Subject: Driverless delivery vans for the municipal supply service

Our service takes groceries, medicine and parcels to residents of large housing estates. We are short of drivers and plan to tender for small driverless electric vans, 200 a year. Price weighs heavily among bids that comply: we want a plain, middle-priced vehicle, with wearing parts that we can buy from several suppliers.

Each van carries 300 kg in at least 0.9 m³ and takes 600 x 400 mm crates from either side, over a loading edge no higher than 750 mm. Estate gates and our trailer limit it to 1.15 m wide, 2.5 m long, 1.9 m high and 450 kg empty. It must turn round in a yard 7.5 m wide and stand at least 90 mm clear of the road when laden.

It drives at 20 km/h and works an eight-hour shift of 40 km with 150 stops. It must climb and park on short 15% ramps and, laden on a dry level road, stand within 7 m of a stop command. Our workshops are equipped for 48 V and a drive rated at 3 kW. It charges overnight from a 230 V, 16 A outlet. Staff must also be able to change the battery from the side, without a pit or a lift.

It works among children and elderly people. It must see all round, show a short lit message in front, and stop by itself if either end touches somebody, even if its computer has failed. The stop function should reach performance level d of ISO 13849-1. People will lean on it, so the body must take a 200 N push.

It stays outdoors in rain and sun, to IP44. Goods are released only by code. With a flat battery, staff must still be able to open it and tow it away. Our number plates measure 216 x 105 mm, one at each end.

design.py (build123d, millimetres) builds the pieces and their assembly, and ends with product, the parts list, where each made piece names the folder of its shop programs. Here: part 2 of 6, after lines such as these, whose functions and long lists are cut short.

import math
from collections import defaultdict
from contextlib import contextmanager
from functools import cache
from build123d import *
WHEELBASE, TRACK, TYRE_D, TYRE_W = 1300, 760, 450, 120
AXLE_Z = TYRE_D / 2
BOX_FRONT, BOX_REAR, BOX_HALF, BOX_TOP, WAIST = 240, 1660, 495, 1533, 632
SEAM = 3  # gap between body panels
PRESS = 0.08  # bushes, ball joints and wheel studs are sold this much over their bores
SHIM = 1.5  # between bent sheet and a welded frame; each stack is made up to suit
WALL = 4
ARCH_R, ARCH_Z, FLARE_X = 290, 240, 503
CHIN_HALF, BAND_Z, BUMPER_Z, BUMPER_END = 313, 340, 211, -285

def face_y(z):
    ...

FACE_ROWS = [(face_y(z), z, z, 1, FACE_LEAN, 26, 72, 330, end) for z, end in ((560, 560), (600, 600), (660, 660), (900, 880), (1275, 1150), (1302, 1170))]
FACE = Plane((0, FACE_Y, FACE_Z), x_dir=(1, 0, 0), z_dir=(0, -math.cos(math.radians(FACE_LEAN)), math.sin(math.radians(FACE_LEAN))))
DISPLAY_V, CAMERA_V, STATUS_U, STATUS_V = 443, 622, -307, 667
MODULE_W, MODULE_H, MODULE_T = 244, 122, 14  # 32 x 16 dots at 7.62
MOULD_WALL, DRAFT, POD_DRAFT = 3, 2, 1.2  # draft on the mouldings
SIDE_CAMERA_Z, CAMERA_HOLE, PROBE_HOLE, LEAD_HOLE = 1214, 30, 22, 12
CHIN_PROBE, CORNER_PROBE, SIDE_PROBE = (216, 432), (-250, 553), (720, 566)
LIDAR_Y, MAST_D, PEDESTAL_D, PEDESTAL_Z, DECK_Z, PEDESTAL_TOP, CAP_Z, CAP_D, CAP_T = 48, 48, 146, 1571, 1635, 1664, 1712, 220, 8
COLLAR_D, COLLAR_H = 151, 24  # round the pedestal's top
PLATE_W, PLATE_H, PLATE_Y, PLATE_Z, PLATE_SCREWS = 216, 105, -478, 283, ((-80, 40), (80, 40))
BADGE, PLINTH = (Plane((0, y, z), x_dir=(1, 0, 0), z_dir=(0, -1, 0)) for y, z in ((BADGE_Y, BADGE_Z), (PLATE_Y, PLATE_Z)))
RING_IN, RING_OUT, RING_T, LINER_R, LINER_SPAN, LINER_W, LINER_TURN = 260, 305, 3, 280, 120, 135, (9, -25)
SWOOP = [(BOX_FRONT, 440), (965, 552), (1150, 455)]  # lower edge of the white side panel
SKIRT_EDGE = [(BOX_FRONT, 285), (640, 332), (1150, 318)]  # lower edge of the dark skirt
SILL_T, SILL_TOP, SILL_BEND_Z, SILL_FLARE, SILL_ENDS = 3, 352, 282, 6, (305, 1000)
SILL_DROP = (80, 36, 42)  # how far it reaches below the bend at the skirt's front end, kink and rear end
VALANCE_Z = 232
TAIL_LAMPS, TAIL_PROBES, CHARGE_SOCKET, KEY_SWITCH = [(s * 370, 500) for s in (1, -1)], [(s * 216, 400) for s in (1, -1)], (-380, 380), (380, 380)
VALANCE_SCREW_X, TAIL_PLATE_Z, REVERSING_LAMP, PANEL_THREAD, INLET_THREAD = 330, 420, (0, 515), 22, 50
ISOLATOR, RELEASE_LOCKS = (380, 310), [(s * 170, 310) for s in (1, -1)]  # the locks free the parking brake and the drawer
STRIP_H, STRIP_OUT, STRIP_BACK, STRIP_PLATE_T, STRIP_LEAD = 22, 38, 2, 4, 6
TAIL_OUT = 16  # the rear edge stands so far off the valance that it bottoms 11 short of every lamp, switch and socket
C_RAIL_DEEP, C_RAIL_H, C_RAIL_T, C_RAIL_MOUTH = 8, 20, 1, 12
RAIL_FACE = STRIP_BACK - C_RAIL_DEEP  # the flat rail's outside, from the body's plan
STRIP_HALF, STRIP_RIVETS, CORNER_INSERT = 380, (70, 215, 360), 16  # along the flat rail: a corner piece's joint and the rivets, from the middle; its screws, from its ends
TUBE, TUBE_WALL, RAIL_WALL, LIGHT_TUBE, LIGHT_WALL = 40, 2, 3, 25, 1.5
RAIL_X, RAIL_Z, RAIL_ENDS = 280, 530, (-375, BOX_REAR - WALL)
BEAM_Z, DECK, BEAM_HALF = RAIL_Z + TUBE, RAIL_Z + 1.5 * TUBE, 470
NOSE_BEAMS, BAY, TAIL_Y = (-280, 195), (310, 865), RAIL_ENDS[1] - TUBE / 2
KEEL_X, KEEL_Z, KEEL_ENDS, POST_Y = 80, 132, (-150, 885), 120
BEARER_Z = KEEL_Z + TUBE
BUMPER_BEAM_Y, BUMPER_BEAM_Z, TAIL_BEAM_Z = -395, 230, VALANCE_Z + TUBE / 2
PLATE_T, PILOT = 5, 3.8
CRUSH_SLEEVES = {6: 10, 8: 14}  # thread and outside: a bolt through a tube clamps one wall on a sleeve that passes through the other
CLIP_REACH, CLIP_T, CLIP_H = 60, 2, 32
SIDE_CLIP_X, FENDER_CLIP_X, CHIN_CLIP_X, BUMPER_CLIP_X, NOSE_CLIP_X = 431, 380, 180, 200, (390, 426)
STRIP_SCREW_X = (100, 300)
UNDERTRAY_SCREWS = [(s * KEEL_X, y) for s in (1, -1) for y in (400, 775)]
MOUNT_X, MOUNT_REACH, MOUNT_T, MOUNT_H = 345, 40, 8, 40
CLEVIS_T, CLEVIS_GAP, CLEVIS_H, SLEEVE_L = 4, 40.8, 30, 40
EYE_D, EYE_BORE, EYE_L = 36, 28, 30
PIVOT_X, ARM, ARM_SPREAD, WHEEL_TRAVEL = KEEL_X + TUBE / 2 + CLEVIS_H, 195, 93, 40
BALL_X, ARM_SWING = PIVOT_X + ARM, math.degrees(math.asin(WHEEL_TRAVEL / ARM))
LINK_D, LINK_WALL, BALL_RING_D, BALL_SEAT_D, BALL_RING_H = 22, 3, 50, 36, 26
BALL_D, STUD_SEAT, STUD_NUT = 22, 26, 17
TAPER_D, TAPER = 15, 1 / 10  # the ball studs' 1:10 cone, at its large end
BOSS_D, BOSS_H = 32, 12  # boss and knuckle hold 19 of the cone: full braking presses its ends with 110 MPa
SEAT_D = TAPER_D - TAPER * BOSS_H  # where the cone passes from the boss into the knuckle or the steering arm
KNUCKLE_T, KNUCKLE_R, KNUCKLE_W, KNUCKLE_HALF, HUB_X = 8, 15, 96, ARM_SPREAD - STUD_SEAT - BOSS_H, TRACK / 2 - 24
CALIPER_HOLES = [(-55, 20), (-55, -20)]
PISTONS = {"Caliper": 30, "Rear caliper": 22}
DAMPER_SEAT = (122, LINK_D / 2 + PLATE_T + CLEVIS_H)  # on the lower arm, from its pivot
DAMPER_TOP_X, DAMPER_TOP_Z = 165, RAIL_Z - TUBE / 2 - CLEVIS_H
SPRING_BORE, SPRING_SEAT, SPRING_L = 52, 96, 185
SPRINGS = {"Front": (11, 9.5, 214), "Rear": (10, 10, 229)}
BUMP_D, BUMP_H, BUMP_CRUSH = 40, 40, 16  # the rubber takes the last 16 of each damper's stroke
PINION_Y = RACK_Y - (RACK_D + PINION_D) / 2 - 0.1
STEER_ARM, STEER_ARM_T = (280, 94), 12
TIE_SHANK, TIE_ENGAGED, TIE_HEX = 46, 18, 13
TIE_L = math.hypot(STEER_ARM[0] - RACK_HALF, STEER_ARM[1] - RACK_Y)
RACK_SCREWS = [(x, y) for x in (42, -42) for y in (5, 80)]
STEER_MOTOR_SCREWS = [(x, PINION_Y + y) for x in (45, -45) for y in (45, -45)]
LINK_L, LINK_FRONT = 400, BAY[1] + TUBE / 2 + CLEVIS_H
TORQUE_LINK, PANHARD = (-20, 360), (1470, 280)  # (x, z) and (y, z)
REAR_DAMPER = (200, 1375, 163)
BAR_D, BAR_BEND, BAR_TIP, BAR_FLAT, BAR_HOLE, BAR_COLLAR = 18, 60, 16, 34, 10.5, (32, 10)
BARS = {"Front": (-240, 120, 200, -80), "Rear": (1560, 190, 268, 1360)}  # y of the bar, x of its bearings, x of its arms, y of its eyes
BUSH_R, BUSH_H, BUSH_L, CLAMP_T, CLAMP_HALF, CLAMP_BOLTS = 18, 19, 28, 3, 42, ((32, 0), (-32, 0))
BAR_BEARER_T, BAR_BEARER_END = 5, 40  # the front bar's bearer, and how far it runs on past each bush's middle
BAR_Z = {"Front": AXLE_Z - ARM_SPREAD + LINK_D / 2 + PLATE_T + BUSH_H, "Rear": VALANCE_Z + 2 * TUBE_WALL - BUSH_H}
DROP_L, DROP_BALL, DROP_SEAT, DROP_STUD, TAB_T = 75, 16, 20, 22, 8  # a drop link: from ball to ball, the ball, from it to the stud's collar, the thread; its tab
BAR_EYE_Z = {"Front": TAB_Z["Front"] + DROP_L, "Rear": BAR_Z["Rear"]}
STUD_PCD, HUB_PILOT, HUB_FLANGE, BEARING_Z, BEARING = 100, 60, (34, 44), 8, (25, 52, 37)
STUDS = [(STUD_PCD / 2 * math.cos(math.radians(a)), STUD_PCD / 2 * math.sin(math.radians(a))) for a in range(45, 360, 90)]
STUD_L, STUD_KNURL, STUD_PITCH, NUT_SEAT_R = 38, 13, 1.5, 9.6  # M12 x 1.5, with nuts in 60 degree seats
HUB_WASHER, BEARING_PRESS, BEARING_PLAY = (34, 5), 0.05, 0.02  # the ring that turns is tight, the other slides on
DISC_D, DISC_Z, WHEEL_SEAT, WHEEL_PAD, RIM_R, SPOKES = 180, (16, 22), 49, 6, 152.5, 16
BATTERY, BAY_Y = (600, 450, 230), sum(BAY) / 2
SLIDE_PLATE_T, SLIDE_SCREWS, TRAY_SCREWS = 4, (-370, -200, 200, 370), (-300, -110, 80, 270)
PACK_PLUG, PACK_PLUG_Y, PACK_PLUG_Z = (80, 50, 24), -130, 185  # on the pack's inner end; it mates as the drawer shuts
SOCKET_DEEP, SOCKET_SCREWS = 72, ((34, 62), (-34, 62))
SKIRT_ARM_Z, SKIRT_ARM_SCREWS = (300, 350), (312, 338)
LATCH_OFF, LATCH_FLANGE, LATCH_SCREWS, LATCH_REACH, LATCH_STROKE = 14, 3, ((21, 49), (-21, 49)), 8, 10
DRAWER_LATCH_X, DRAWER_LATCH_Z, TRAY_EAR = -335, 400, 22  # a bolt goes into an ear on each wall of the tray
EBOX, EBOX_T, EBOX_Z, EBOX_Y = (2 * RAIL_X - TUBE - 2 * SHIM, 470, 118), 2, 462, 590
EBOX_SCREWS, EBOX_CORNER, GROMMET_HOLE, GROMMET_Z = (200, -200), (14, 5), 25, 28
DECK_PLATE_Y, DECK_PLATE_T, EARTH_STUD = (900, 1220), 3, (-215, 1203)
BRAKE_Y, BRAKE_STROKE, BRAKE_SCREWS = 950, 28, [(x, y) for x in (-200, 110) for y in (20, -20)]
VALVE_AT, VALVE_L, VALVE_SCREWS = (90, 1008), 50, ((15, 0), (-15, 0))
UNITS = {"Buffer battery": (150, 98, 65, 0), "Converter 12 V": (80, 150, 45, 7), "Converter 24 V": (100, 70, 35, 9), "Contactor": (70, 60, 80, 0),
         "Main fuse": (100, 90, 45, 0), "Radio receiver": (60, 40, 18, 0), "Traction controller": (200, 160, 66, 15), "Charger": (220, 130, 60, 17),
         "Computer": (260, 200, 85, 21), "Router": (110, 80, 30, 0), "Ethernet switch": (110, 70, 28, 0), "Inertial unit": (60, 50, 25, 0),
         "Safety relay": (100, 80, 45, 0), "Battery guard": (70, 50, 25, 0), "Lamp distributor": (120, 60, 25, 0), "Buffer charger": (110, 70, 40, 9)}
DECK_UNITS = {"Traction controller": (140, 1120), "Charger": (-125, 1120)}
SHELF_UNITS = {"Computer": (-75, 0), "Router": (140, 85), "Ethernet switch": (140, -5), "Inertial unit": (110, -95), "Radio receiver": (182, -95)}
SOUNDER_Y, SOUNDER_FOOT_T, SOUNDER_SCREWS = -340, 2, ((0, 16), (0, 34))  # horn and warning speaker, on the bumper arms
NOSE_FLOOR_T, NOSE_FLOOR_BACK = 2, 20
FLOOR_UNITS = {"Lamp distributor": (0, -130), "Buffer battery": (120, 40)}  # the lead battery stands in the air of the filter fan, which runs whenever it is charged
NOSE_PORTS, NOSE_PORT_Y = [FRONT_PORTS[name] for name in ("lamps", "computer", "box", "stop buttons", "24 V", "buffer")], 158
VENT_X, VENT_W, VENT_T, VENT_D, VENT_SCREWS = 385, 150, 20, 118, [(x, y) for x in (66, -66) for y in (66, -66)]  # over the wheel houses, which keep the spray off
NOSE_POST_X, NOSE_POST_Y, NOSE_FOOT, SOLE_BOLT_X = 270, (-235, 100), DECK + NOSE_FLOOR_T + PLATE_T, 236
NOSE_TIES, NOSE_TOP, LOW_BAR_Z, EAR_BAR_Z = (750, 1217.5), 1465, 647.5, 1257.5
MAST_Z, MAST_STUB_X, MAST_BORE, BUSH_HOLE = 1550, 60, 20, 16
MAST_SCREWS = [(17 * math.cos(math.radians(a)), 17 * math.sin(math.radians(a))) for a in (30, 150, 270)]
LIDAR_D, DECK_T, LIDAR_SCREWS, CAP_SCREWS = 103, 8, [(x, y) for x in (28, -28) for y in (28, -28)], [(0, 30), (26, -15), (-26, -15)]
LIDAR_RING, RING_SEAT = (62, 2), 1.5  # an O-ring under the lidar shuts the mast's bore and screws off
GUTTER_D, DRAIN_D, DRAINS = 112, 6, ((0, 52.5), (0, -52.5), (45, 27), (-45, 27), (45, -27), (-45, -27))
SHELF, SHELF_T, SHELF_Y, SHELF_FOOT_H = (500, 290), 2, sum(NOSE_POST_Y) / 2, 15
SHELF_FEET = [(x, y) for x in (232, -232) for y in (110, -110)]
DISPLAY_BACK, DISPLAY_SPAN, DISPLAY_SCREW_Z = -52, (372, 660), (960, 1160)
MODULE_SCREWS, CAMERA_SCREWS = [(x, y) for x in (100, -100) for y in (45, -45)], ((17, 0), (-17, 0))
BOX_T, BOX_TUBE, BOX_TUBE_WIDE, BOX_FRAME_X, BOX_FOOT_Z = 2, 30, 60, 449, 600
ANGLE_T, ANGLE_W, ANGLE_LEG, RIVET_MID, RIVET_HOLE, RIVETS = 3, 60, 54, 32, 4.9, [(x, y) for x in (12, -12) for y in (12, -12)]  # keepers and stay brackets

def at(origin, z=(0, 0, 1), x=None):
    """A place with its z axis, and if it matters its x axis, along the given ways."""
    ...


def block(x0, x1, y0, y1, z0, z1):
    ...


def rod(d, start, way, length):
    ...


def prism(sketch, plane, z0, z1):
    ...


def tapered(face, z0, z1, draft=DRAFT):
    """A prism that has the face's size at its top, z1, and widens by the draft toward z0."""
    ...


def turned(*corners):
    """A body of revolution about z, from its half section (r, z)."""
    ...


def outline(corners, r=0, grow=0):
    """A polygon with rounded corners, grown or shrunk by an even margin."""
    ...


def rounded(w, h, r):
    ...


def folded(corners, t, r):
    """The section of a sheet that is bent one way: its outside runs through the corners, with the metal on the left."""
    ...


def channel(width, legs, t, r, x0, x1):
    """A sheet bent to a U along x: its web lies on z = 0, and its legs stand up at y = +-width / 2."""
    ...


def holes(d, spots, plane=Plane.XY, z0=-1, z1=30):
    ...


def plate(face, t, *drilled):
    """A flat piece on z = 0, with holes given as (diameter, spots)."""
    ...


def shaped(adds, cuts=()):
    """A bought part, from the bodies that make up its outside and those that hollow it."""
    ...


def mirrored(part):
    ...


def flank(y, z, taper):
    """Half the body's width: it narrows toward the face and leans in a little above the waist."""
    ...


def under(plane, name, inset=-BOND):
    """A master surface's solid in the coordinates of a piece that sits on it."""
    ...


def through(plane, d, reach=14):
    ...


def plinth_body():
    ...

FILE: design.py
def plinth_hollow():
    """With two bosses for the plate's screws"""
    with BuildPart() as hollow:
        add(tapered(rounded(PLATE_W - 2 - 2 * MOULD_WALL, PLATE_H - 2 - 2 * MOULD_WALL, 3), -24, -MOULD_WALL))
        add([Pos(x, y) * turned((0, -12), (3.7, -12), (4, 0), (0, 0)) for x, y in PLATE_SCREWS], mode=Mode.SUBTRACT)
        add([Pos(x, y) * turned((0, -12), (1.7, -12), (1.55, 0), (0, 0)) for x, y in PLATE_SCREWS])
    return hollow.part


def make_plate_plinth():
    return shaped([plinth_body()], [plinth_hollow(), under(PLINTH, "bumper")])


def make_number_plate():
    with BuildPart() as plate:
        with BuildSketch():
            RectangleRounded(PLATE_W, PLATE_H, 6)
            with Locations(*PLATE_SCREWS):
                Circle(2.25, mode=Mode.SUBTRACT)
        extrude(amount=2)
    return plate.part


SIDE = Plane((BOX_HALF, 0, 0), x_dir=(0, 1, 0), z_dir=(1, 0, 0))


def swoop(drop, down_to):
    """All that lies under the side panel's lower edge."""
    edge = [(y, z - drop) for y, z in SWOOP]
    with BuildSketch() as sketch:
        with BuildLine():
            FilletPolyline((edge[0][0] - 40, edge[0][1] - 6), *edge[1:], radius=90)
            Polyline(edge[-1], (edge[-1][0], down_to), (edge[0][0] - 40, down_to), (edge[0][0] - 40, edge[0][1] - 6))
        make_face()
    return sketch.sketch


def side_outline():
    with BuildSketch() as sketch:
        add(outline([(BOX_FRONT, VALANCE_Z + 1), (BOX_REAR, VALANCE_Z + 1), (BOX_REAR, WAIST - SEAM / 2), (BOX_FRONT, WAIST - SEAM / 2)]))
        add(swoop(0, 100), mode=Mode.SUBTRACT)
        with Locations((WHEELBASE, ARCH_Z)):
            Circle(ARCH_R, mode=Mode.SUBTRACT)
    return sketch.sketch


def side_body(inset):
    """The flat flank with the rear arch's flare, as a solid that reaches inboard."""
    shift = inset * math.tan(math.atan2(FLARE_X - BOX_HALF, 24) / 2)
    with BuildPart() as body:
        add(block(BOX_HALF - 20, BOX_HALF - inset, BOX_FRONT - 30, BOX_REAR + 30, ARCH_Z - ARCH_R - 80, WAIST + 30))
        add(at((BOX_HALF - inset, WHEELBASE, ARCH_Z), (1, 0, 0)) * turned((0, 0), (RING_OUT + 26 - shift, 0), (RING_OUT + 2 - shift, FLARE_X - BOX_HALF), (0, FLARE_X - BOX_HALF)))
    return body.part


@cache
def make_left_side_panel():
    with BuildPart() as panel:
        add(prism(side_outline(), SIDE, -10, 20))
        add(side_body(0), mode=Mode.INTERSECT)
        add(side_body(WALL), mode=Mode.SUBTRACT)
        add(rod(PROBE_HOLE, (BOX_HALF - 10, *SIDE_PROBE), (1, 0, 0), 20), mode=Mode.SUBTRACT)
    return panel.part


def make_right_side_panel():
    return mirrored(make_left_side_panel())


def between_arches(corners, margin):
    with BuildSketch() as sketch:
        add(outline(corners))
        with Locations((0, ARCH_Z), (WHEELBASE, ARCH_Z)):
            Circle(ARCH_R + margin, mode=Mode.SUBTRACT)
    return sketch.sketch


def make_skirt():
    """Drawn flat, x along the van and y up; the same piece is turned over for the other side."""
    with BuildPart() as skirt:
        with BuildSketch():
            add(between_arches([*SKIRT_EDGE, (SKIRT_EDGE[-1][0], 600), (BOX_FRONT, 600)], 0))
            add(swoop(SEAM, 100), mode=Mode.INTERSECT)
        extrude(amount=WALL)
    return skirt.part


@cache
def make_left_sill():
    """White blade under the skirt: an upright lap, and an apron that flares out below it."""
    x, (front, rear), kink = BOX_HALF - WALL - SILL_T, SILL_ENDS, SKIRT_EDGE[1][0]
    apron = Plane((x, 0, SILL_BEND_Z), x_dir=(0, 1, 0), z_dir=(1, 0, 0)).rotated((0, -SILL_FLARE, 0))
    with BuildPart() as sill:
        section = folded([(x + 120 * math.tan(math.radians(SILL_FLARE)), SILL_BEND_Z - 120), (x, SILL_BEND_Z), (x, SILL_TOP)][::-1], SILL_T, 30)
        extrude(Plane.XZ.offset(-rear) * section, rear - front, dir=(0, -1, 0))
        add(prism(outline([(front, -200), (rear, -200), (rear, -SILL_DROP[2]), (kink, -SILL_DROP[1]), (front, -SILL_DROP[0])]), apron, -20, 20), mode=Mode.SUBTRACT)
    return sill.part


def make_right_sill():
    return mirrored(make_left_sill())


def sector(r0, r1):
    with BuildSketch() as sketch:
        Circle(r1)
        Circle(r0, mode=Mode.SUBTRACT)
        half = math.radians(LINER_SPAN / 2)
        Polygon((0, 0), (900 * math.sin(half), 900 * math.cos(half)), (-900 * math.sin(half), 900 * math.cos(half)), align=None, mode=Mode.INTERSECT)
    return sketch.sketch


def make_front_arch_ring():
    return plate(sector(RING_IN, ARCH_R - 0.2), RING_T)


def make_rear_arch_ring():
    return plate(sector(RING_IN, RING_OUT), RING_T)


def make_arch_liner():
    return plate(sector(LINER_R, LINER_R + RING_T), LINER_W)


def make_rear_valance():
    """x across, y up, z forward from its outside"""
    half = BOX_HALF - WALL - 1
    with BuildPart() as valance:
        add(block(-half, half, VALANCE_Z, BOX_FOOT_Z - SEAM, 0, WALL))
        add(holes(5.5, [(s * VALANCE_SCREW_X, z) for s in (1, -1) for z in (TAIL_BEAM_Z, BEAM_Z)]), mode=Mode.SUBTRACT)
        add(holes(PROBE_HOLE, TAIL_PROBES) + holes(PANEL_THREAD + 0.5, [*TAIL_LAMPS, REVERSING_LAMP, KEY_SWITCH, ISOLATOR, *RELEASE_LOCKS]) + holes(INLET_THREAD + 0.5, [CHARGE_SOCKET]), mode=Mode.SUBTRACT)
        add(holes(4.5, [(x, TAIL_PLATE_Z + z) for x, z in PLATE_SCREWS]), mode=Mode.SUBTRACT)
    return valance.part


def valance_lamp(w, h):
    with BuildPart() as lamp:
        extrude(rounded(w, h, 14), 12)
        fillet(lamp.edges().group_by(Axis.Z)[-1], 5)
        add(rod(PANEL_THREAD, (0, 0, 0), (0, 0, -1), 20))
    return lamp.part


def make_tail_lamp():
    return valance_lamp(150, 60)


def make_reversing_lamp():
    return valance_lamp(110, 50)


def make_charge_socket():
    return shaped([turned((0, -45), (INLET_THREAD / 2, -45), (INLET_THREAD / 2, 0), (36, 0), (36, 4), (29, 4), (29, 15), (26, 18), (0, 18)), block(-12, 12, 26, 36, 3, 14)])


def end_plan(front, grow):
    """The body's plan at the bumper (front) or at the valance, grown by a margin."""
    with BuildSketch() as sketch:
        with BuildLine():
            if front:
                ThreePointArc((-471, -389), (0, -472), (471, -389))
                Polyline((471, -389), (478, -150), (-478, -150), (-471, -389))
            else:
                Polyline((-BOX_HALF + 14, BOX_REAR + TAIL_OUT), (BOX_HALF - 14, BOX_REAR + TAIL_OUT), (BOX_HALF - 14, 1400), (-BOX_HALF + 14, 1400), close=True)
        make_face()
        fillet(sketch.vertices().group_by(Axis.Y)[0 if front else -1], 80 if front else 20)
        offset(amount=grow)
        with Locations((0, BUMPER_END + 300 if front else TAIL_Y - 330)):
            Rectangle(1200, 600, mode=Mode.SUBTRACT)
    return sketch.sketch


def end_band(front, inner, outer, h):
    """Between two margins of the body's plan, about the safety edge's middle height."""
    with BuildPart() as band:
        with BuildSketch():
            add(end_plan(front, outer))
            add(end_plan(front, inner), mode=Mode.SUBTRACT)
        extrude(amount=h / 2, both=True)
    return band.part


@cache
def rail_line(front):
    """The flat rail's outside, from end to end."""
    return Wire(end_plan(front, RAIL_FACE).edges().sort_by(Axis.Y, reverse=not front)[:-1])


def on_rail(front, along):
    """A plane on the flat rail's outside, so far to the left of its middle; z points outward."""
    line = rail_line(front)
    u = 0.5 + along / line.length * math.copysign(1, (line @ 1).X)
    out = (line % u).cross(Vector(0, 0, 1))
    return Plane(line @ u, x_dir=(0, 0, 1), z_dir=out * math.copysign(1, out.dot(line @ u - Vector(0, WHEELBASE / 2))))


def rail_rivets(front):
    return [on_rail(front, along) for along in both(*STRIP_RIVETS)]


def corner_screws(front, side):
    return [on_rail(front, side * along) for along in (STRIP_HALF + CORNER_INSERT, rail_line(front).length / 2 - CORNER_INSERT)]


def between_corners(front):
    """All that lies between the joints to the two corner pieces."""
    ends = [tuple(on_rail(front, side * STRIP_HALF).offset(out).origin)[:2] for side, out in ((1, -30), (1, 150), (-1, 150), (-1, -30))]
    return prism(outline(ends), Plane.XY, -STRIP_H, STRIP_H)


def strip_body(front):
    with BuildPart() as edge:
        add(end_band(front, STRIP_BACK, STRIP_OUT, STRIP_H))
        inside = end_plan(front, STRIP_OUT - 1).faces()[0]
        fillet([e for e in edge.edges().filter_by(Plane.XY) if inside.distance_to(Vector((e @ 0.5).X, (e @ 0.5).Y, 0)) > 0.5], 8)
    return edge.part


def strip(front):
    """The safety edge's middle length, with a T foot that is drawn into the C rail. It gives 25 of its 36.
    Within half a metre of an obstacle lidar and probes hold the van to 0.1 m/s, from which it stops, laden, in 19."""
    lips = STRIP_BACK - C_RAIL_T
    with BuildPart() as edge:
        add(strip_body(front))
        add(end_band(front, lips, STRIP_BACK, C_RAIL_MOUTH - 0.4))
        add(end_band(front, lips - 4, lips, C_RAIL_H - 2 * C_RAIL_T))
        add(between_corners(front), mode=Mode.INTERSECT)
    return edge.part


def make_front_strip():
    return strip(True)


def make_rear_strip():
    return strip(False)


def strip_corner(front):
    """Moulded to its curve round a switching element of its own, on a back with two M5 inserts; it is turned over for the right side."""
    with BuildPart() as corner:
        add(strip_body(front))
        add(end_band(front, RAIL_FACE, STRIP_BACK, STRIP_H))
        add([between_corners(front), block(-600, 0, -600, 2000, -STRIP_H, STRIP_H)], mode=Mode.SUBTRACT)
        add([through(seat, 5, 8) for seat in corner_screws(front, 1)], mode=Mode.SUBTRACT)
    return corner.part


def make_front_strip_corner():
    return strip_corner(True)


def make_rear_strip_corner():
    return strip_corner(False)


def c_rail(front):
    """The edge's own mounting rail, riveted to the flat one"""
    with BuildPart() as rail:
        add(end_band(front, RAIL_FACE, STRIP_BACK, C_RAIL_H))
        add(between_corners(front), mode=Mode.INTERSECT)
        add(end_band(front, RAIL_FACE + C_RAIL_T, STRIP_BACK - C_RAIL_T, C_RAIL_H - 2 * C_RAIL_T), mode=Mode.SUBTRACT)
        add(end_band(front, RAIL_FACE + 2 * C_RAIL_T, STRIP_OUT, C_RAIL_MOUTH), mode=Mode.SUBTRACT)
        add([through(on_rail(front, 0), STRIP_LEAD), *(through(seat, RIVET_HOLE) for seat in rail_rivets(front))], mode=Mode.SUBTRACT)
    return rail.part


def make_front_c_rail():
    return c_rail(True)


def make_rear_c_rail():
    return c_rail(False)


def rail_holes(front):
    return [(on_rail(front, 0), STRIP_LEAD), *((seat, RIVET_HOLE) for seat in rail_rivets(front)), *((seat, 5.5) for side in (1, -1) for seat in corner_screws(front, side))]


def strip_rail(front):
    """Welded under the plate; it backs the safety edge over its whole height"""
    with BuildPart() as rail:
        add(end_band(front, RAIL_FACE - STRIP_PLATE_T, RAIL_FACE, STRIP_H))
        add([through(seat, d, 2 * STRIP_PLATE_T) for seat, d in rail_holes(front)], mode=Mode.SUBTRACT)
    return rail.part


def make_front_strip_rail():
    return strip_rail(True)


def make_rear_strip_rail():
    return strip_rail(False)


def make_front_strip_plate():
    with BuildSketch() as sketch:
        add(end_plan(True, STRIP_BACK))
        add(outline([(-435, -200), (-435, -335), (-350, BUMPER_BEAM_Y + 20), (350, BUMPER_BEAM_Y + 20), (435, -335), (435, -200)], 20), mode=Mode.SUBTRACT)
    return plate(sketch.sketch, STRIP_PLATE_T, (5.5, [(s * x, BUMPER_BEAM_Y) for s in (1, -1) for x in STRIP_SCREW_X]))


def make_rear_strip_plate():
    return plate(end_plan(False, STRIP_BACK), STRIP_PLATE_T, (5.5, [(s * x, TAIL_Y) for s in (1, -1) for x in (STRIP_SCREW_X[0], SIDE_CLIP_X)]))


def make_panel_clip():
    """Bonded to a panel and screwed to the frame through its slot"""
    with BuildPart() as clip:
        add(prism(folded([(-18, 0), (CLIP_REACH, 0), (CLIP_REACH, CLIP_H)], CLIP_T, CLIP_T), Plane.XZ, -20, 20))
        with BuildSketch():
            SlotCenterToCenter(12, 5.5)
        extrude(amount=CLIP_T, mode=Mode.SUBTRACT)
    return clip.part


# ======================================================================== frames
FACES = {"top": (0, 0, 1), "bottom": (0, 0, -1), "near": (0, -1, 0), "far": (0, 1, 0)}


def box_tube(length, w=TUBE, h=TUBE, wall=TUBE_WALL, d=PILOT, bolts=(), **pilots):
    """Box section along x, about its middle. Pilot holes go through the wall that is named, bolt holes through top and bottom."""
    with BuildPart() as tube:
        with BuildSketch(Plane.YZ):
            RectangleRounded(w, h, 2 * wall)
            RectangleRounded(w - 2 * wall, h - 2 * wall, wall, mode=Mode.SUBTRACT)
        extrude(amount=length / 2, both=True)
        for face, spots in pilots.items():
            add([rod(d, (x, 0, 0), FACES[face], max(w, h)) for x in spots], mode=Mode.SUBTRACT)
        for x in bolts:
            add([rod(9, (x, 0, 0), (0, 0, 1), h), rod(CRUSH_SLEEVES[8] + 0.5, (x, 0, 0), (0, 0, -1), h)], mode=Mode.SUBTRACT)
    return tube.part


def light_tube(length, **pilots):
    return box_tube(length, LIGHT_TUBE, LIGHT_TUBE, LIGHT_WALL, **pilots)


def both(*xs):
    return [s * x for x in xs for s in (1, -1)]


RAIL_Y, KEEL_Y, UNDER_RAIL = sum(RAIL_ENDS) / 2, sum(KEEL_ENDS) / 2, RAIL_Z - TUBE / 2
BAY_POST_Z = (UNDER_RAIL + BEARER_Z + TUBE / 2) / 2


def make_side_rail():
    bolts = [EBOX_Y + y - RAIL_Y for y in EBOX_SCREWS]
    return shaped([box_tube(RAIL_ENDS[1] - RAIL_ENDS[0], wall=RAIL_WALL, d=6.5, far=bolts)], holes(CRUSH_SLEEVES[6] + 0.5, [(x, 0) for x in bolts], Plane.XZ))


def make_cross_tube():
    return box_tube(2 * RAIL_X - TUBE)


def make_deck_beam():
    return box_tube(2 * BEAM_HALF, bottom=both(SIDE_CLIP_X))


def make_front_nose_beam():
    return box_tube(2 * FENDER_CLIP_X + 60, top=both(FENDER_CLIP_X), bolts=both(SOLE_BOLT_X))


def make_rear_nose_beam():
    return box_tube(2 * BEAM_HALF, top=both(SIDE_CLIP_X), bolts=both(SOLE_BOLT_X))


def make_tail_beam():
    return box_tube(2 * BEAM_HALF, bottom=both(SIDE_CLIP_X), far=both(VALANCE_SCREW_X))


def make_rear_bumper_beam():
    return box_tube(2 * BEAM_HALF, top=both(SIDE_CLIP_X), bottom=both(STRIP_SCREW_X[0], SIDE_CLIP_X), far=both(VALANCE_SCREW_X))


def make_damper_tube():
    return box_tube(2 * POST_Y - TUBE)


def make_front_post():
    return box_tube(UNDER_RAIL - KEEL_Z - TUBE / 2)


def make_keel_tube():
    return box_tube(KEEL_ENDS[1] - KEEL_ENDS[0], top=sorted({y - KEEL_Y for _, y in UNDERTRAY_SCREWS}))


def make_bay_post():
    return box_tube(2 * (UNDER_RAIL - BAY_POST_Z), top=[z - BAY_POST_Z for z in SKIRT_ARM_SCREWS])


def make_latch_post():
    return box_tube(2 * (UNDER_RAIL - BAY_POST_Z))


def make_latch_shelf():
    """Stands out level from the latch post, so that the drawer pulls along it: a jolt of 1 g shears each of the four M5 screws with 400 N."""
    half = -DRAWER_LATCH_X - RAIL_X - TUBE / 2
    return plate(outline([(-half, 12), (half, 12), (half, 66), (-half, 66)], 3), PLATE_T, (5.5, LATCH_SCREWS))


def make_bay_bearer():
    return box_tube(2 * RAIL_X + TUBE)


def make_bumper_arm():
    return box_tube(-POST_Y - BUMPER_BEAM_Y - TUBE, top=[SOUNDER_Y + y - (BUMPER_BEAM_Y - POST_Y) / 2 for _, y in SOUNDER_SCREWS])


def make_front_bumper_beam():
    return box_tube(2 * STRIP_SCREW_X[1] + 80, top=both(BUMPER_CLIP_X), bottom=both(*STRIP_SCREW_X))


def make_tail_post():
    return box_tube(UNDER_RAIL - TAIL_BEAM_Z - TUBE / 2)


def make_panhard_post():
    return box_tube(UNDER_RAIL - PANHARD[1] - CLEVIS_H, wall=RAIL_WALL)


def make_chin_bar():
    return light_tube(2 * RAIL_X + TUBE, top=both(CHIN_CLIP_X))


def make_socket_bar():
    return light_tube(BAY[1] - BAY[0] + TUBE - 10, top=[PACK_PLUG_Y + x for x, _ in SOCKET_SCREWS])


def make_bar_bearer():
    """Under the bumper arms; the front stabiliser hangs from it."""
    x, legs = BARS["Front"][1], BUMPER_BEAM_Z - TUBE / 2 - BAR_Z["Front"] - BUSH_H
    return shaped([channel(2 * CLAMP_HALF + 22, legs, BAR_BEARER_T, BAR_BEARER_T, -x - BAR_BEARER_END, x + BAR_BEARER_END)], holes(9, [(u, y) for u in both(x) for y, _ in CLAMP_BOLTS]))


def make_bar_bracket():
    """Stands forward from the rear bumper beam; the rear stabiliser hangs from it."""
    return shaped([channel(52, TUBE - 4 * TUBE_WALL, CLEVIS_T, CLEVIS_T, -CLAMP_HALF - 4, TAIL_Y - TUBE / 2 - BARS["Rear"][0])], holes(9, CLAMP_BOLTS))


@cache
def make_pivot_bracket():
    """Its bolt lies along y through the origin, its base at z = -30."""
    width = CLEVIS_GAP + 2 * CLEVIS_T
    with BuildPart() as bracket:
        add(Pos(0, 0, -CLEVIS_H) * channel(width, CLEVIS_H + 15, CLEVIS_T, CLEVIS_T, -18, 18))
        with BuildSketch(Plane.XZ):
            with Locations((0, -10)):
                RectangleRounded(36, 50, 13)
            with Locations((0, -25)):
                Rectangle(36, 20)
            Circle(5.25, mode=Mode.SUBTRACT)
        extrude(amount=width, both=True, mode=Mode.INTERSECT)
    return bracket.part


def make_rack_plate():
    return plate(outline([(-KEEL_X - 6, -20), (KEEL_X + 6, -20), (KEEL_X + 6, 94), (-KEEL_X - 6, 94)], 5), PLATE_T, (9, RACK_SCREWS))


def make_steering_motor_plate():
    return plate(rounded(2 * KEEL_X - TUBE, 2 * POST_Y + 26, 2), PLATE_T, (9, STEER_MOTOR_SCREWS), (38, [(0, PINION_Y)]), (60, [(0, -80)]))


def make_slide_plate():
    return plate(rounded(2 * SLIDE_SCREWS[-1] + 40, 84, 5), SLIDE_PLATE_T, (7, [(x, 0) for x in SLIDE_SCREWS]), (50, [(100, 0), (-100, 0)]))  # M6 clearance to ISO 273 coarse


def unit_screws(name, x=0, y=0):
    w, d = UNITS[name][:2]
    corners = [(1, 1), (-1, -1)] + [(1, -1), (-1, 1)] * (w >= 200)
    return [(x + i * (w / 2 - 10), y + j * (d / 2 - 10)) for i, j in corners]


def screws_of(units):
    return [spot for name, centre in units.items() for spot in unit_screws(name, *centre)]


def make_equipment_plate():
    half, (front, rear) = RAIL_X + 6, DECK_PLATE_Y
    return plate(outline([(-half, front), (half, front), (half, rear), (-half, rear)], 8), DECK_PLATE_T,
                 (5.5, screws_of(DECK_UNITS) + [(VALVE_AT[0] + x, VALVE_AT[1] + y) for x, y in VALVE_SCREWS]), (6.6, [(x, BRAKE_Y + y) for x, y in BRAKE_SCREWS]), (6, [EARTH_STUD]))


def make_mount_plate():
    return plate(outline([(RAIL_X - MOUNT_X - 10, -30), (30, -30), (30, 30), (RAIL_X - MOUNT_X - 10, 30)], 8), MOUNT_T, (11, [(0, 0)]))


def make_undertray():
    half = (BAY[1] - BAY[0] - TUBE) / 2 - 6
    return plate(rounded(2 * RAIL_X + TUBE, 2 * half, 15), 3, (5.5, [(x, y - BAY_Y) for x, y in UNDERTRAY_SCREWS]))


NOSE_FRONT_POST = NOSE_TIES[1] + LIGHT_TUBE / 2 - NOSE_FOOT
SOLE_BOLTS, FENDER_CLIPS = [(x, y) for x in both(SOLE_BOLT_X) for y in NOSE_BEAMS], list(zip((FENDER_CLIP_X, SIDE_CLIP_X), NOSE_BEAMS))


def make_nose_floor():
    """Shuts the nose off from the road; the seam round it drains."""
    front = face_y(DECK) + NOSE_FLOOR_BACK
    side = [(flank(y, DECK, FACE_ROWS[0][6]) - WALL - SEAM, y) for y in (BOX_FRONT - SEAM, -60, front + 74)]
    other = [(-x, y) for x, y in side]
    with BuildSketch() as sketch:
        with BuildLine():
            ThreePointArc(*side)
            ThreePointArc(side[2], (0, front), other[2])
            ThreePointArc(*other)
            Line(other[0], side[0])
        make_face()
        fillet(sketch.vertices(), 10)
    return plate(sketch.sketch, NOSE_FLOOR_T, (9, SOLE_BOLTS), (5.5, [(u, y) for x, y in FENDER_CLIPS for u in both(x)] + screws_of(FLOOR_UNITS)), (GROMMET_HOLE, [(x, NOSE_PORT_Y) for x in NOSE_PORTS]),
                 (VENT_D, [(u, 0) for u in both(VENT_X)]), (4.5, [(u + x, y) for u in both(VENT_X) for x, y in VENT_SCREWS]))


def make_nose_sole():
    x0, x1, (y0, y1) = SOLE_BOLT_X - 16, NOSE_POST_X + 22, NOSE_BEAMS
    return plate(outline([(x0, y0 - 20), (x1, y0 - 20), (x1, y1 + 20), (x0, y1 + 20)], 6), PLATE_T, (9, [(SOLE_BOLT_X, y) for y in NOSE_BEAMS]))


def make_nose_front_post():
    return light_tube(NOSE_FRONT_POST, top=[z - NOSE_FOOT - NOSE_FRONT_POST / 2 for z in DISPLAY_SCREW_Z])


def make_nose_rear_post():
    return light_tube(NOSE_TOP - NOSE_FOOT)


def make_nose_side_tie():
    return light_tube(NOSE_POST_Y[1] - NOSE_POST_Y[0] - LIGHT_TUBE)


def make_nose_front_tie():
    return light_tube(2 * NOSE_POST_X - LIGHT_TUBE)


def make_nose_top_bar():
    return light_tube(2 * NOSE_POST_X + LIGHT_TUBE)


def make_nose_ear_bar():
    return light_tube(2 * NOSE_CLIP_X[1] + 60, top=both(NOSE_CLIP_X[1]))


def make_nose_front_bar():
    return light_tube(2 * NOSE_CLIP_X[0] + 60, top=both(NOSE_CLIP_X[0]))


def make_mast_stub():
    return light_tube(MAST_Z - PLATE_T - NOSE_TOP - LIGHT_TUBE)


def make_mast_plate():
    back = NOSE_POST_Y[1] - LIDAR_Y + 20
    return plate(outline([(-34, -32), (34, -32), (80, 20), (80, back), (-80, back), (-80, 20)], 6), PLATE_T, (5.5, MAST_SCREWS), (BUSH_HOLE, [(0, 0)]))


def make_shelf_tab():
    reach = NOSE_POST_X - LIGHT_TUBE / 2 - SHELF_FEET[0][0]
    return plate(outline([(-14, -14), (reach, -14), (reach, 14), (-14, 14)], 1), PLATE_T, (6, [(0, 0)]))


def make_shelf():
    with BuildPart() as shelf:
        add(channel(SHELF[1], 20, SHELF_T, SHELF_T, -SHELF[0] / 2, SHELF[0] / 2))
        add(holes(5.5, screws_of(SHELF_UNITS)) + holes(6.6, SHELF_FEET), mode=Mode.SUBTRACT)
    return shelf.part


def display_screw(z):
    """A screw in the nose's front post, as (v, n) in the face's frame."""
    spot = FACE.to_local_coords(Vector(0, NOSE_POST_Y[0], z))
    return spot.Y, spot.Z

def make_display_tray():
    """In the face's frame; its legs are shimmed to the nose's front posts."""
    width = 2 * (NOSE_POST_X + LIGHT_TUBE / 2 + SHIM + SHELF_T)
    modules = [(s * MODULE_W / 2, DISPLAY_V) for s in (1, -1)]
    web = Plane.XY.offset(DISPLAY_BACK - 10)
    with BuildPart() as tray:
        add(at((0, 0, DISPLAY_BACK), (0, 0, -1), (0, 1, 0)) * channel(width, 130, SHELF_T, SHELF_T, *DISPLAY_SPAN))
        add(holes(4.5, [(u + x, v + y) for u, v in modules for x, y in MODULE_SCREWS] + [(x, CAMERA_V + y) for x, y in CAMERA_SCREWS], web), mode=Mode.SUBTRACT)
        add(holes(50, modules, web) + holes(16, [(0, CAMERA_V)], web), mode=Mode.SUBTRACT)
        add(holes(5.5, map(display_screw, DISPLAY_SCREW_Z), Plane.YZ, -width, width), mode=Mode.SUBTRACT)
    return tray.part


# ======================================================================== lidar mast
def make_mast():
    length = DECK_Z - DECK_T - MAST_Z
    with BuildPart() as mast:
        add(turned((MAST_BORE / 2, 0), (MAST_D / 2 - 1, 0), (MAST_D / 2, 1), (MAST_D / 2, length - 1), (MAST_D / 2 - 1, length), (MAST_BORE / 2, length)))
        add(holes(5, MAST_SCREWS, z1=14) + holes(5, MAST_SCREWS, z0=length - 14, z1=length), mode=Mode.SUBTRACT)
    return mast.part


def make_pedestal():
    """Rain that runs down the lidar falls from the gutter through the drains, and leaves under the skirt."""
    r, collar, deck, top = PEDESTAL_D / 2, COLLAR_D / 2, DECK_Z - PEDESTAL_Z, PEDESTAL_TOP - PEDESTAL_Z
    pilot, ring = LIDAR_D / 2 + 0.5, LIDAR_RING[0] / 2 + LIDAR_RING[1]
    with BuildPart() as pedestal:
        add(turned((MAST_BORE / 2, deck - DECK_T), (r - 5, deck - DECK_T), (r - 5, 0), (r, 0), (r, top - COLLAR_H), (collar, top - COLLAR_H), (collar, top - 8), (collar - 10, top),
                   (GUTTER_D / 2, top), (GUTTER_D / 2, deck + 2), (pilot, deck + 2), (pilot, deck), (ring, deck), (ring, deck - RING_SEAT), (MAST_BORE / 2, deck - RING_SEAT)))
        add(holes(5.5, MAST_SCREWS, z1=top) + holes(4.5, LIDAR_SCREWS, z1=top) + holes(DRAIN_D, DRAINS, z1=top), mode=Mode.SUBTRACT)
    return pedestal.part


def make_lidar_seal():
    bore, cord = LIDAR_RING
    with BuildPart() as ring:
        Torus((bore + cord) / 2, cord / 2)
    return ring.part


def make_sun_cap():
    with BuildSketch() as sketch:
        Circle(CAP_D / 2)
    return plate(sketch.sketch, CAP_T, (4.5, CAP_SCREWS))


def make_lidar_housing():
    r, h = LIDAR_D / 2, CAP_Z - DECK_Z
    return shaped([turned((0, 6), (26, 6), (26, 0), (r, 0), (r, 30), (r - 2, 31), (r - 2, h - 14), (r, h - 13), (r, h), (0, h))],
                  [turned((0, 16), (8.05, 16), (8.05, 30), (45, 30), (45, 62), (8.05, 62), (8.05, 66), (0, 66)), rod(3, (14, 0, 0), (0, 0, 1), 31), *holes(4, LIDAR_SCREWS, z1=12), *holes(4, CAP_SCREWS, z0=h - 11, z1=h)])


def make_lidar_rotor():
    return shaped([rod(16, (0, 0, 16.1), (0, 0, 1), 49.8), rod(84, (0, 0, 32), (0, 0, 1), 28)], [block(30, 50, -40, 40, 30, 62), *holes(18, [(14, 46), (-14, 46)], Plane.YZ, 26, 32)])


def make_mast_seal():
    return shaped([turned((MAST_D / 2 - 1, 0), (36, 0), (36, 2), (MAST_D / 2 + 3, 10), (MAST_D / 2 - 1, 10))])


def make_cable_bush():
    r = BUSH_HOLE / 2
    return shaped([turned((5, 2), (r + 3, 2), (r + 3, 0), (r, 0), (r, -PLATE_T), (r + 0.8, -PLATE_T), (r - 1, -PLATE_T - 4), (5, -PLATE_T - 4))])


# ======================================================================== suspension
def make_pivot_eye():
    r, bore, h = EYE_D / 2, EYE_BORE / 2, EYE_L / 2
    return shaped([turned((bore + 0.5, -h), (r - 0.5, -h), (r, 0.5 - h), (r, h - 0.5), (r - 0.5, h), (bore + 0.5, h), (bore, h - 0.5), (bore, 0.5 - h))])


def make_ball_joint_ring():
    r, bore, h = BALL_RING_D / 2, BALL_SEAT_D / 2, BALL_RING_H / 2
    return shaped([turned((bore + 0.5, -h), (r - 0.5, -h), (r, 0.5 - h), (r, h - 0.5), (r - 0.5, h), (bore + 0.5, h), (bore, h - 0.5), (bore, 0.5 - h))])


LEG_ANGLE, LEG_ENDS = math.degrees(math.atan2(POST_Y, ARM - EYE_D / 2)), (20, 228)
LEG_PLACE = Pos(ARM, 0, 0) * Rot(0, 0, 180 - LEG_ANGLE)
LEG_EYE = Plane(LEG_PLACE.inverse() * at((0, POST_Y, 0), (0, 1, 0)))


def round_tube(x0, x1):
    with BuildPart() as tube:
        with BuildSketch(Plane.YZ.offset(x0)):
            Circle(LINK_D / 2)
            Circle(LINK_D / 2 - LINK_WALL, mode=Mode.SUBTRACT)
        extrude(amount=x1 - x0)
    return tube.part


def make_wishbone_leg():
    """Along x from the ball joint's centre, notched to the ring and to the eye."""
    with BuildPart() as leg:
        add(round_tube(*LEG_ENDS))
        add([through(Plane.XY, BALL_RING_D), through(LEG_EYE, EYE_D, 40)], mode=Mode.SUBTRACT)
    return leg.part


LINK_ENDS = (12, LINK_L - 12)


def make_link_tube():
    with BuildPart() as tube:
        add(round_tube(*LINK_ENDS))
        add(holes(EYE_D, [(0, 0), (LINK_L, 0)], z0=-20), mode=Mode.SUBTRACT)
    return tube.part


def make_damper_plate():
    """Its lobe lies along the front leg and carries the drop link's tab; it is turned over for the other side."""
    x, tab_x, tab_y = DAMPER_SEAT[0], BARS["Front"][2] - PIVOT_X, BARS["Front"][3]
    return plate(outline([(x - 27, 70), (tab_x - 12, tab_y + 28), (tab_x - 12, tab_y - 26), (tab_x + 12, tab_y - 26), (x + 28, -40), (x + 28, 33)], 4), PLATE_T)


def make_link_tab():
    """The hole is the origin; it stands on its edge at -y."""
    with BuildSketch() as sketch:
        Polygon((-20, -BUSH_H), (20, -BUSH_H), (BAR_TIP, 0), (-BAR_TIP, 0), align=None)
        Circle(BAR_TIP)
    return plate(sketch.sketch, TAB_T, (BAR_HOLE, [(0, 0)]))


def make_rubber_bush():
    r, h = (EYE_BORE + PRESS) / 2, EYE_L / 2
    return shaped([turned((8.05, -h), (r, -h), (r, h), (8.05, h), (8.05, 5.1), (10.05, 5.1), (10.05, -5.1), (8.05, -5.1))])


def make_rubber_bush_sleeve():
    h = SLEEVE_L / 2
    return shaped([turned((5.1, -h), (7.4, -h), (8, 1 - h), (8, -5), (10, -5), (10, 5), (8, 5), (8, h - 1), (7.4, h), (5.1, h))])


def make_spherical_bush():
    r, h = (EYE_BORE + PRESS) / 2, EYE_L / 2
    return shaped([turned((12.5, -h), (r, -h), (r, h), (12.5, h), (9.5, 5), (9.5, -5))], [Solid.make_sphere(BALL_D / 2 + 0.03)])


def make_spherical_bush_ball():
    start = (0, 0, -SLEEVE_L / 2)
    return shaped([Solid.make_sphere(BALL_D / 2), rod(14, start, (0, 0, 1), SLEEVE_L)], [rod(10.2, start, (0, 0, 1), SLEEVE_L)])


def ball_room():
    return [Solid.make_sphere(BALL_D / 2 + 0.03), turned((0, 6.5), (8.6, 6.5), (13, 10), (0, 10))]


def make_ball_joint_housing():
    r, h = (BALL_SEAT_D + PRESS) / 2, BALL_RING_H / 2
    return shaped([turned((0, -h - 4), (r + 3, -h - 4), (r + 3, -h), (r, -h), (r, 8), (r - 1, 9), (0, 9))], ball_room())


def taper(d, length):
    """A ball stud's cone, narrowing along z."""
    return turned((0, 0), (d / 2, 0), ((d - TAPER * length) / 2, length), (0, length))


def nut_seat(t):
    """From a ball's centre to its nut, behind a boss and a plate of thickness t."""
    return STUD_SEAT + BOSS_H + t


def ball_stud(t):
    """Ball, neck, boot, cone and M12 stud; a hexagon socket holds it while the nut is drawn to 45 N m."""
    end = nut_seat(t) + STUD_NUT
    stud = turned((0, 0), (5.5, 0), (5.5, 15), (11, 16), (13, 19), (13, 22), (10, STUD_SEAT - 1), (TAPER_D / 2, STUD_SEAT - 1), (TAPER_D / 2, STUD_SEAT), (6, STUD_SEAT), (6, end - 1), (5, end), (0, end))
    return shaped([Solid.make_sphere(BALL_D / 2), stud, Pos(0, 0, STUD_SEAT) * taper(TAPER_D, BOSS_H + t - 1)], [hexagon(5, end - 5, end)])


def make_stud_boss():
    """Welded all round to the knuckle or the steering arm; the seat is cut through both after welding."""
    with BuildPart() as boss:
        with BuildSketch():
            Circle(BOSS_D / 2)
        extrude(amount=BOSS_H)
        add(taper(TAPER_D, BOSS_H), mode=Mode.SUBTRACT)
    return boss.part


def make_ball_stud():
    return ball_stud(KNUCKLE_T)


def make_tie_rod_end():
    return shaped([turned((0, -15), (13, -15), (16, -12), (16, 8), (15, 9), (0, 9)), rod(18, (10, 0, 0), (1, 0, 0), TIE_SHANK - 10).cut(block(0, 60, -20, 20, 8, 20), block(0, 60, -20, 20, -20, -8))],
                  [*ball_room(), rod(12, (TIE_SHANK, 0, 0), (-1, 0, 0), TIE_ENGAGED + 8)])


def make_tie_rod_stud():
    return ball_stud(STEER_ARM_T)


TIE_ROD_L, TIE_THREAD = round(TIE_L - 2 * (TIE_SHANK - TIE_ENGAGED)), 30


def make_tie_rod():
    """Locked into the rack's axial ball stud, which spins with it: turned by its hexagon, it screws into the outer end alone and sets the toe without steps."""
    h, t = TIE_ROD_L / 2, TIE_ROD_L / 2 - TIE_THREAD
    half = [(0, h), (5, h), (6, h - 1), (6, t + 1), (4.8, t + 1)]
    return shaped([turned(*half, *[(r, -z) for r, z in half[::-1]]), hexagon(TIE_HEX, 3 - t, t - 3)])


def make_knuckle():
    """z points out along the wheel's axis from the web's outside, x to the rear."""
    ear, half = HUB_X - BALL_X, KNUCKLE_W / 2
    with BuildPart() as knuckle:
        add(Rot(180, 0, 0) * channel(2 * KNUCKLE_HALF, ear + 20, KNUCKLE_T, KNUCKLE_R, -half, half))
        add(prism(outline([(-half, 20), (-half, -28), (-20, -ear - 20), (20, -ear - 20), (half, -28), (half, 20)], 10), Plane.XZ, -80, 80), mode=Mode.INTERSECT)
        add(prism(outline([(-70, -31), (66, -31), (66, 31), (-70, 31)], 6), Plane.XY, -KNUCKLE_T, 0))
        add(holes(9, CALIPER_HOLES, z0=-10) + holes(BEARING[0] + 0.2, [(0, 0)], z0=-10), mode=Mode.SUBTRACT)
        add([at((0, s * KNUCKLE_HALF, -ear), (0, -s, 0)) * taper(SEAT_D, KNUCKLE_T) for s in (1, -1)], mode=Mode.SUBTRACT)
    return knuckle.part


def make_steering_arm():
    """x out from the kingpin, y to the rear."""
    root, x, y = HUB_X - KNUCKLE_T - BALL_X, STEER_ARM[0] - BALL_X, STEER_ARM[1]
    with BuildSketch() as sketch:
        Polygon((root, 14), (root, 64), (x + 9, y + 13), (x - 11.5, y - 11), (root - 12, 14), align=None)
        with Locations((x, y)):
            Circle(16.2)
    return shaped([plate(sketch.sketch, STEER_ARM_T)], [Pos(x, y) * taper(SEAT_D, STEER_ARM_T)])


def make_right_steering_arm():
    return mirrored(make_steering_arm())


STUB_END = 72


def make_stub_axle():
    r, seat = (BEARING[0] - BEARING_PLAY) / 2, BEARING_Z + BEARING[2] - 4
    return shaped([turned((0, -KNUCKLE_T - 4), (r - 1, -KNUCKLE_T - 4), (r, -KNUCKLE_T - 3), (r, 0), (16.5, 0), (16.5, BEARING_Z), (r, BEARING_Z), (r, seat - 1), (r - 0.6, seat),
                          (6.6, seat), (6.6, seat + 4), (8, seat + 4), (8, STUB_END - 1.5), (6.5, STUB_END), (0, STUB_END))])


HUB_ENDS, HUB_D, FLANGE_D, HUB_BORE, CIRCLIP_D = (2.5, 58), 66, 122, 46, 55


def make_front_hub():
    (z0, z1), (f0, f1), r, seat = HUB_ENDS, HUB_FLANGE, (BEARING[1] - BEARING_PRESS) / 2, BEARING_Z + BEARING[2]
    with BuildPart() as hub:
        add(turned((r + 0.8, z0), (HUB_D / 2, z0), (HUB_D / 2, f0), (FLANGE_D / 2, f0), (FLANGE_D / 2, f1), (HUB_PILOT / 2, f1), (HUB_PILOT / 2, z1 - 1), (HUB_PILOT / 2 - 1, z1),
                   (HUB_BORE / 2, z1), (HUB_BORE / 2, seat), (r, seat), (r, BEARING_Z), (CIRCLIP_D / 2, BEARING_Z), (CIRCLIP_D / 2, BEARING_Z - 2.15), (r, BEARING_Z - 2.15), (r, z0 + 0.8)))
        add(holes(STUD_KNURL, STUDS, z1=60), mode=Mode.SUBTRACT)
    return hub.part


def make_hub_bearing_outer_ring():
    return shaped([turned((17.1, 0), (BEARING[1] / 2, 0), (BEARING[1] / 2, BEARING[2]), (17.1, BEARING[2]), (17.1, 28.1), (20.1, 28.1), (20.1, 8.9), (17.1, 8.9))])


def make_hub_bearing_inner_ring():
    return shaped([turned((BEARING[0] / 2, 0), (17, 0), (17, 9), (20, 9), (20, 28), (17, 28), (17, BEARING[2]), (BEARING[0] / 2, BEARING[2]))])


def make_hub_washer():
    with BuildSketch() as sketch:
        Circle(HUB_WASHER[0] / 2)
    return plate(sketch.sketch, HUB_WASHER[1], (16.5, [(0, 0)]))


def make_circlip():
    """DIN 472, 52 x 2."""
    return shaped([rod(CIRCLIP_D, (0, 0, 0), (0, 0, 1), 2)], [rod(47, (0, -0.9, 0), (0, 0, 1), 2), block(-3.8, 3.8, -30, 0, 0, 2)])


def make_brake_disc():
    (z0, z1), r = DISC_Z, FLANGE_D / 2 + 0.5
    vents = [(78 * math.cos(a * math.pi / 6), 78 * math.sin(a * math.pi / 6)) for a in range(12)]
    return shaped([turned((r, z0), (DISC_D / 2, z0), (DISC_D / 2, z1), (r + 4, z1), (r + 4, WHEEL_SEAT), (HUB_PILOT / 2 + 0.1, WHEEL_SEAT), (HUB_PILOT / 2 + 0.1, HUB_FLANGE[1]), (r, HUB_FLANGE[1]))],
                  holes(13.5, STUDS, z1=60) + holes(6, vents))


def make_caliper(kind):
    with BuildPart() as caliper:
        add(prism(outline([(-116, -30), (-60, -48), (-60, 48), (-116, 30)], 8), Plane.XY, 0, 38))
        add(rod(2 * 68, (0, 0, 0), (0, 0, 1), 40), mode=Mode.SUBTRACT)
        add(prism(outline([(-80, -30), (-46, -30), (-46, 30), (-80, 30)], 6), Plane.XY, 0, 14))
        add(rod(PISTONS[kind] + 4, (-88, 0, 0), (0, 0, -1), 22))
        add([rod(DISC_D + 3, (0, 0, DISC_Z[0] - 0.3), (0, 0, 1), DISC_Z[1] - DISC_Z[0] + 0.6), *holes(8, CALIPER_HOLES, z1=15)], mode=Mode.SUBTRACT)
    return caliper.part


def damper_length(swing=0):
    a, (x, z) = math.radians(swing), DAMPER_SEAT
    return math.hypot(PIVOT_X + x * math.cos(a) - z * math.sin(a) - DAMPER_TOP_X, AXLE_Z - ARM_SPREAD + x * math.sin(a) + z * math.cos(a) - DAMPER_TOP_Z)


FRONT_STROKE = (damper_length(ARM_SWING) - damper_length(), damper_length(-ARM_SWING) - damper_length())
PISTON_Z, SEAT_THREAD, BUMP_Z = 130, 48, SPRING_SEAT + SPRING_L - 6 - BUMP_H


def damper_eye(z):
    return rod(EYE_D, (0, -EYE_L / 2, z), (0, 1, 0), EYE_L), rod(EYE_BORE, (0, -EYE_L, z), (0, 1, 0), 2 * EYE_L)


def damper_body(stroke):
    """The lower eye is the origin; the piston meets the tube's ends at the ends of the stroke."""
    (eye, bore), top = damper_eye(0), BUMP_Z + BUMP_CRUSH + stroke[0]
    return shaped([eye, turned((0, 14), (10, 14), (10, 26), (19, 32), (19, 72), (SEAT_THREAD / 2, 72), (SEAT_THREAD / 2, 110), (19, 110), (19, top), (0, top))],
                  [bore, rod(30, (0, 0, PISTON_Z - 6 + stroke[0]), (0, 0, 1), 12 + stroke[1] - stroke[0]), rod(12.1, (0, 0, PISTON_Z), (0, 0, 1), top - PISTON_Z)])


def damper_rod(length):
    """Piston, rod, spring seat and upper eye."""
    (eye, bore), top = damper_eye(length), SPRING_SEAT + SPRING_L
    return shaped([eye, turned((0, PISTON_Z - 6), (14.95, PISTON_Z - 6), (14.95, PISTON_Z + 6), (6, PISTON_Z + 6), (6, BUMP_Z + BUMP_H), (24, BUMP_Z + BUMP_H), (25.5, top),
                               (38, top), (38, top + 5), (10, top + 7), (10, length - 14), (0, length - 14))], [bore])


def make_bump_rubber():
    r = BUMP_D / 2
    return shaped([turned((6, 0), (r - 7, 0), (r - 3, 8), (r - 6, 13), (r - 1, 20), (r - 4, 26), (r, 32), (r, BUMP_H), (6, BUMP_H))])


def make_front_damper_body():
    return damper_body(FRONT_STROKE)


def make_front_damper_rod():
    return damper_rod(damper_length())


def make_rear_damper_body():
    return damper_body((-WHEEL_TRAVEL, WHEEL_TRAVEL))


def make_rear_damper_rod():
    return damper_rod(DAMPER_TOP_Z - REAR_DAMPER[2])


def make_spring_collar():
    slots = [(37 * math.cos(a * math.pi / 3), 37 * math.sin(a * math.pi / 3)) for a in range(6)]
    return shaped([turned((SEAT_THREAD / 2, -10), (37, -10), (37, 0), (25.5, 0), (25.5, 6), (SEAT_THREAD / 2, 6))], holes(7, slots, z0=-11, z1=-3))


def road_spring(end):
    r, wire = SPRING_BORE / 2, SPRINGS[end][0]
    return shaped([turned((r, 0), (r + wire, 0), (r + wire, SPRING_L), (r, SPRING_L))])


def make_front_spring():
    return road_spring("Front")


def make_rear_spring():
    return road_spring("Rear")


def bar_arm(end):
    """From a stabiliser's axis to its eyes."""
    y, _, _, eye_y = BARS[end]
    return Vector(0, eye_y - y, BAR_EYE_Z[end] - BAR_Z[end])


def bar_corners(end):
    """Tip, bend, bend and tip, in the bar's own plane: it turns about x, and its arms point along y."""
    x, tip = BARS[end][2], bar_arm(end).length + BAR_TIP
    return [(-x, tip), (-x, 0), (x, 0), (x, tip)]
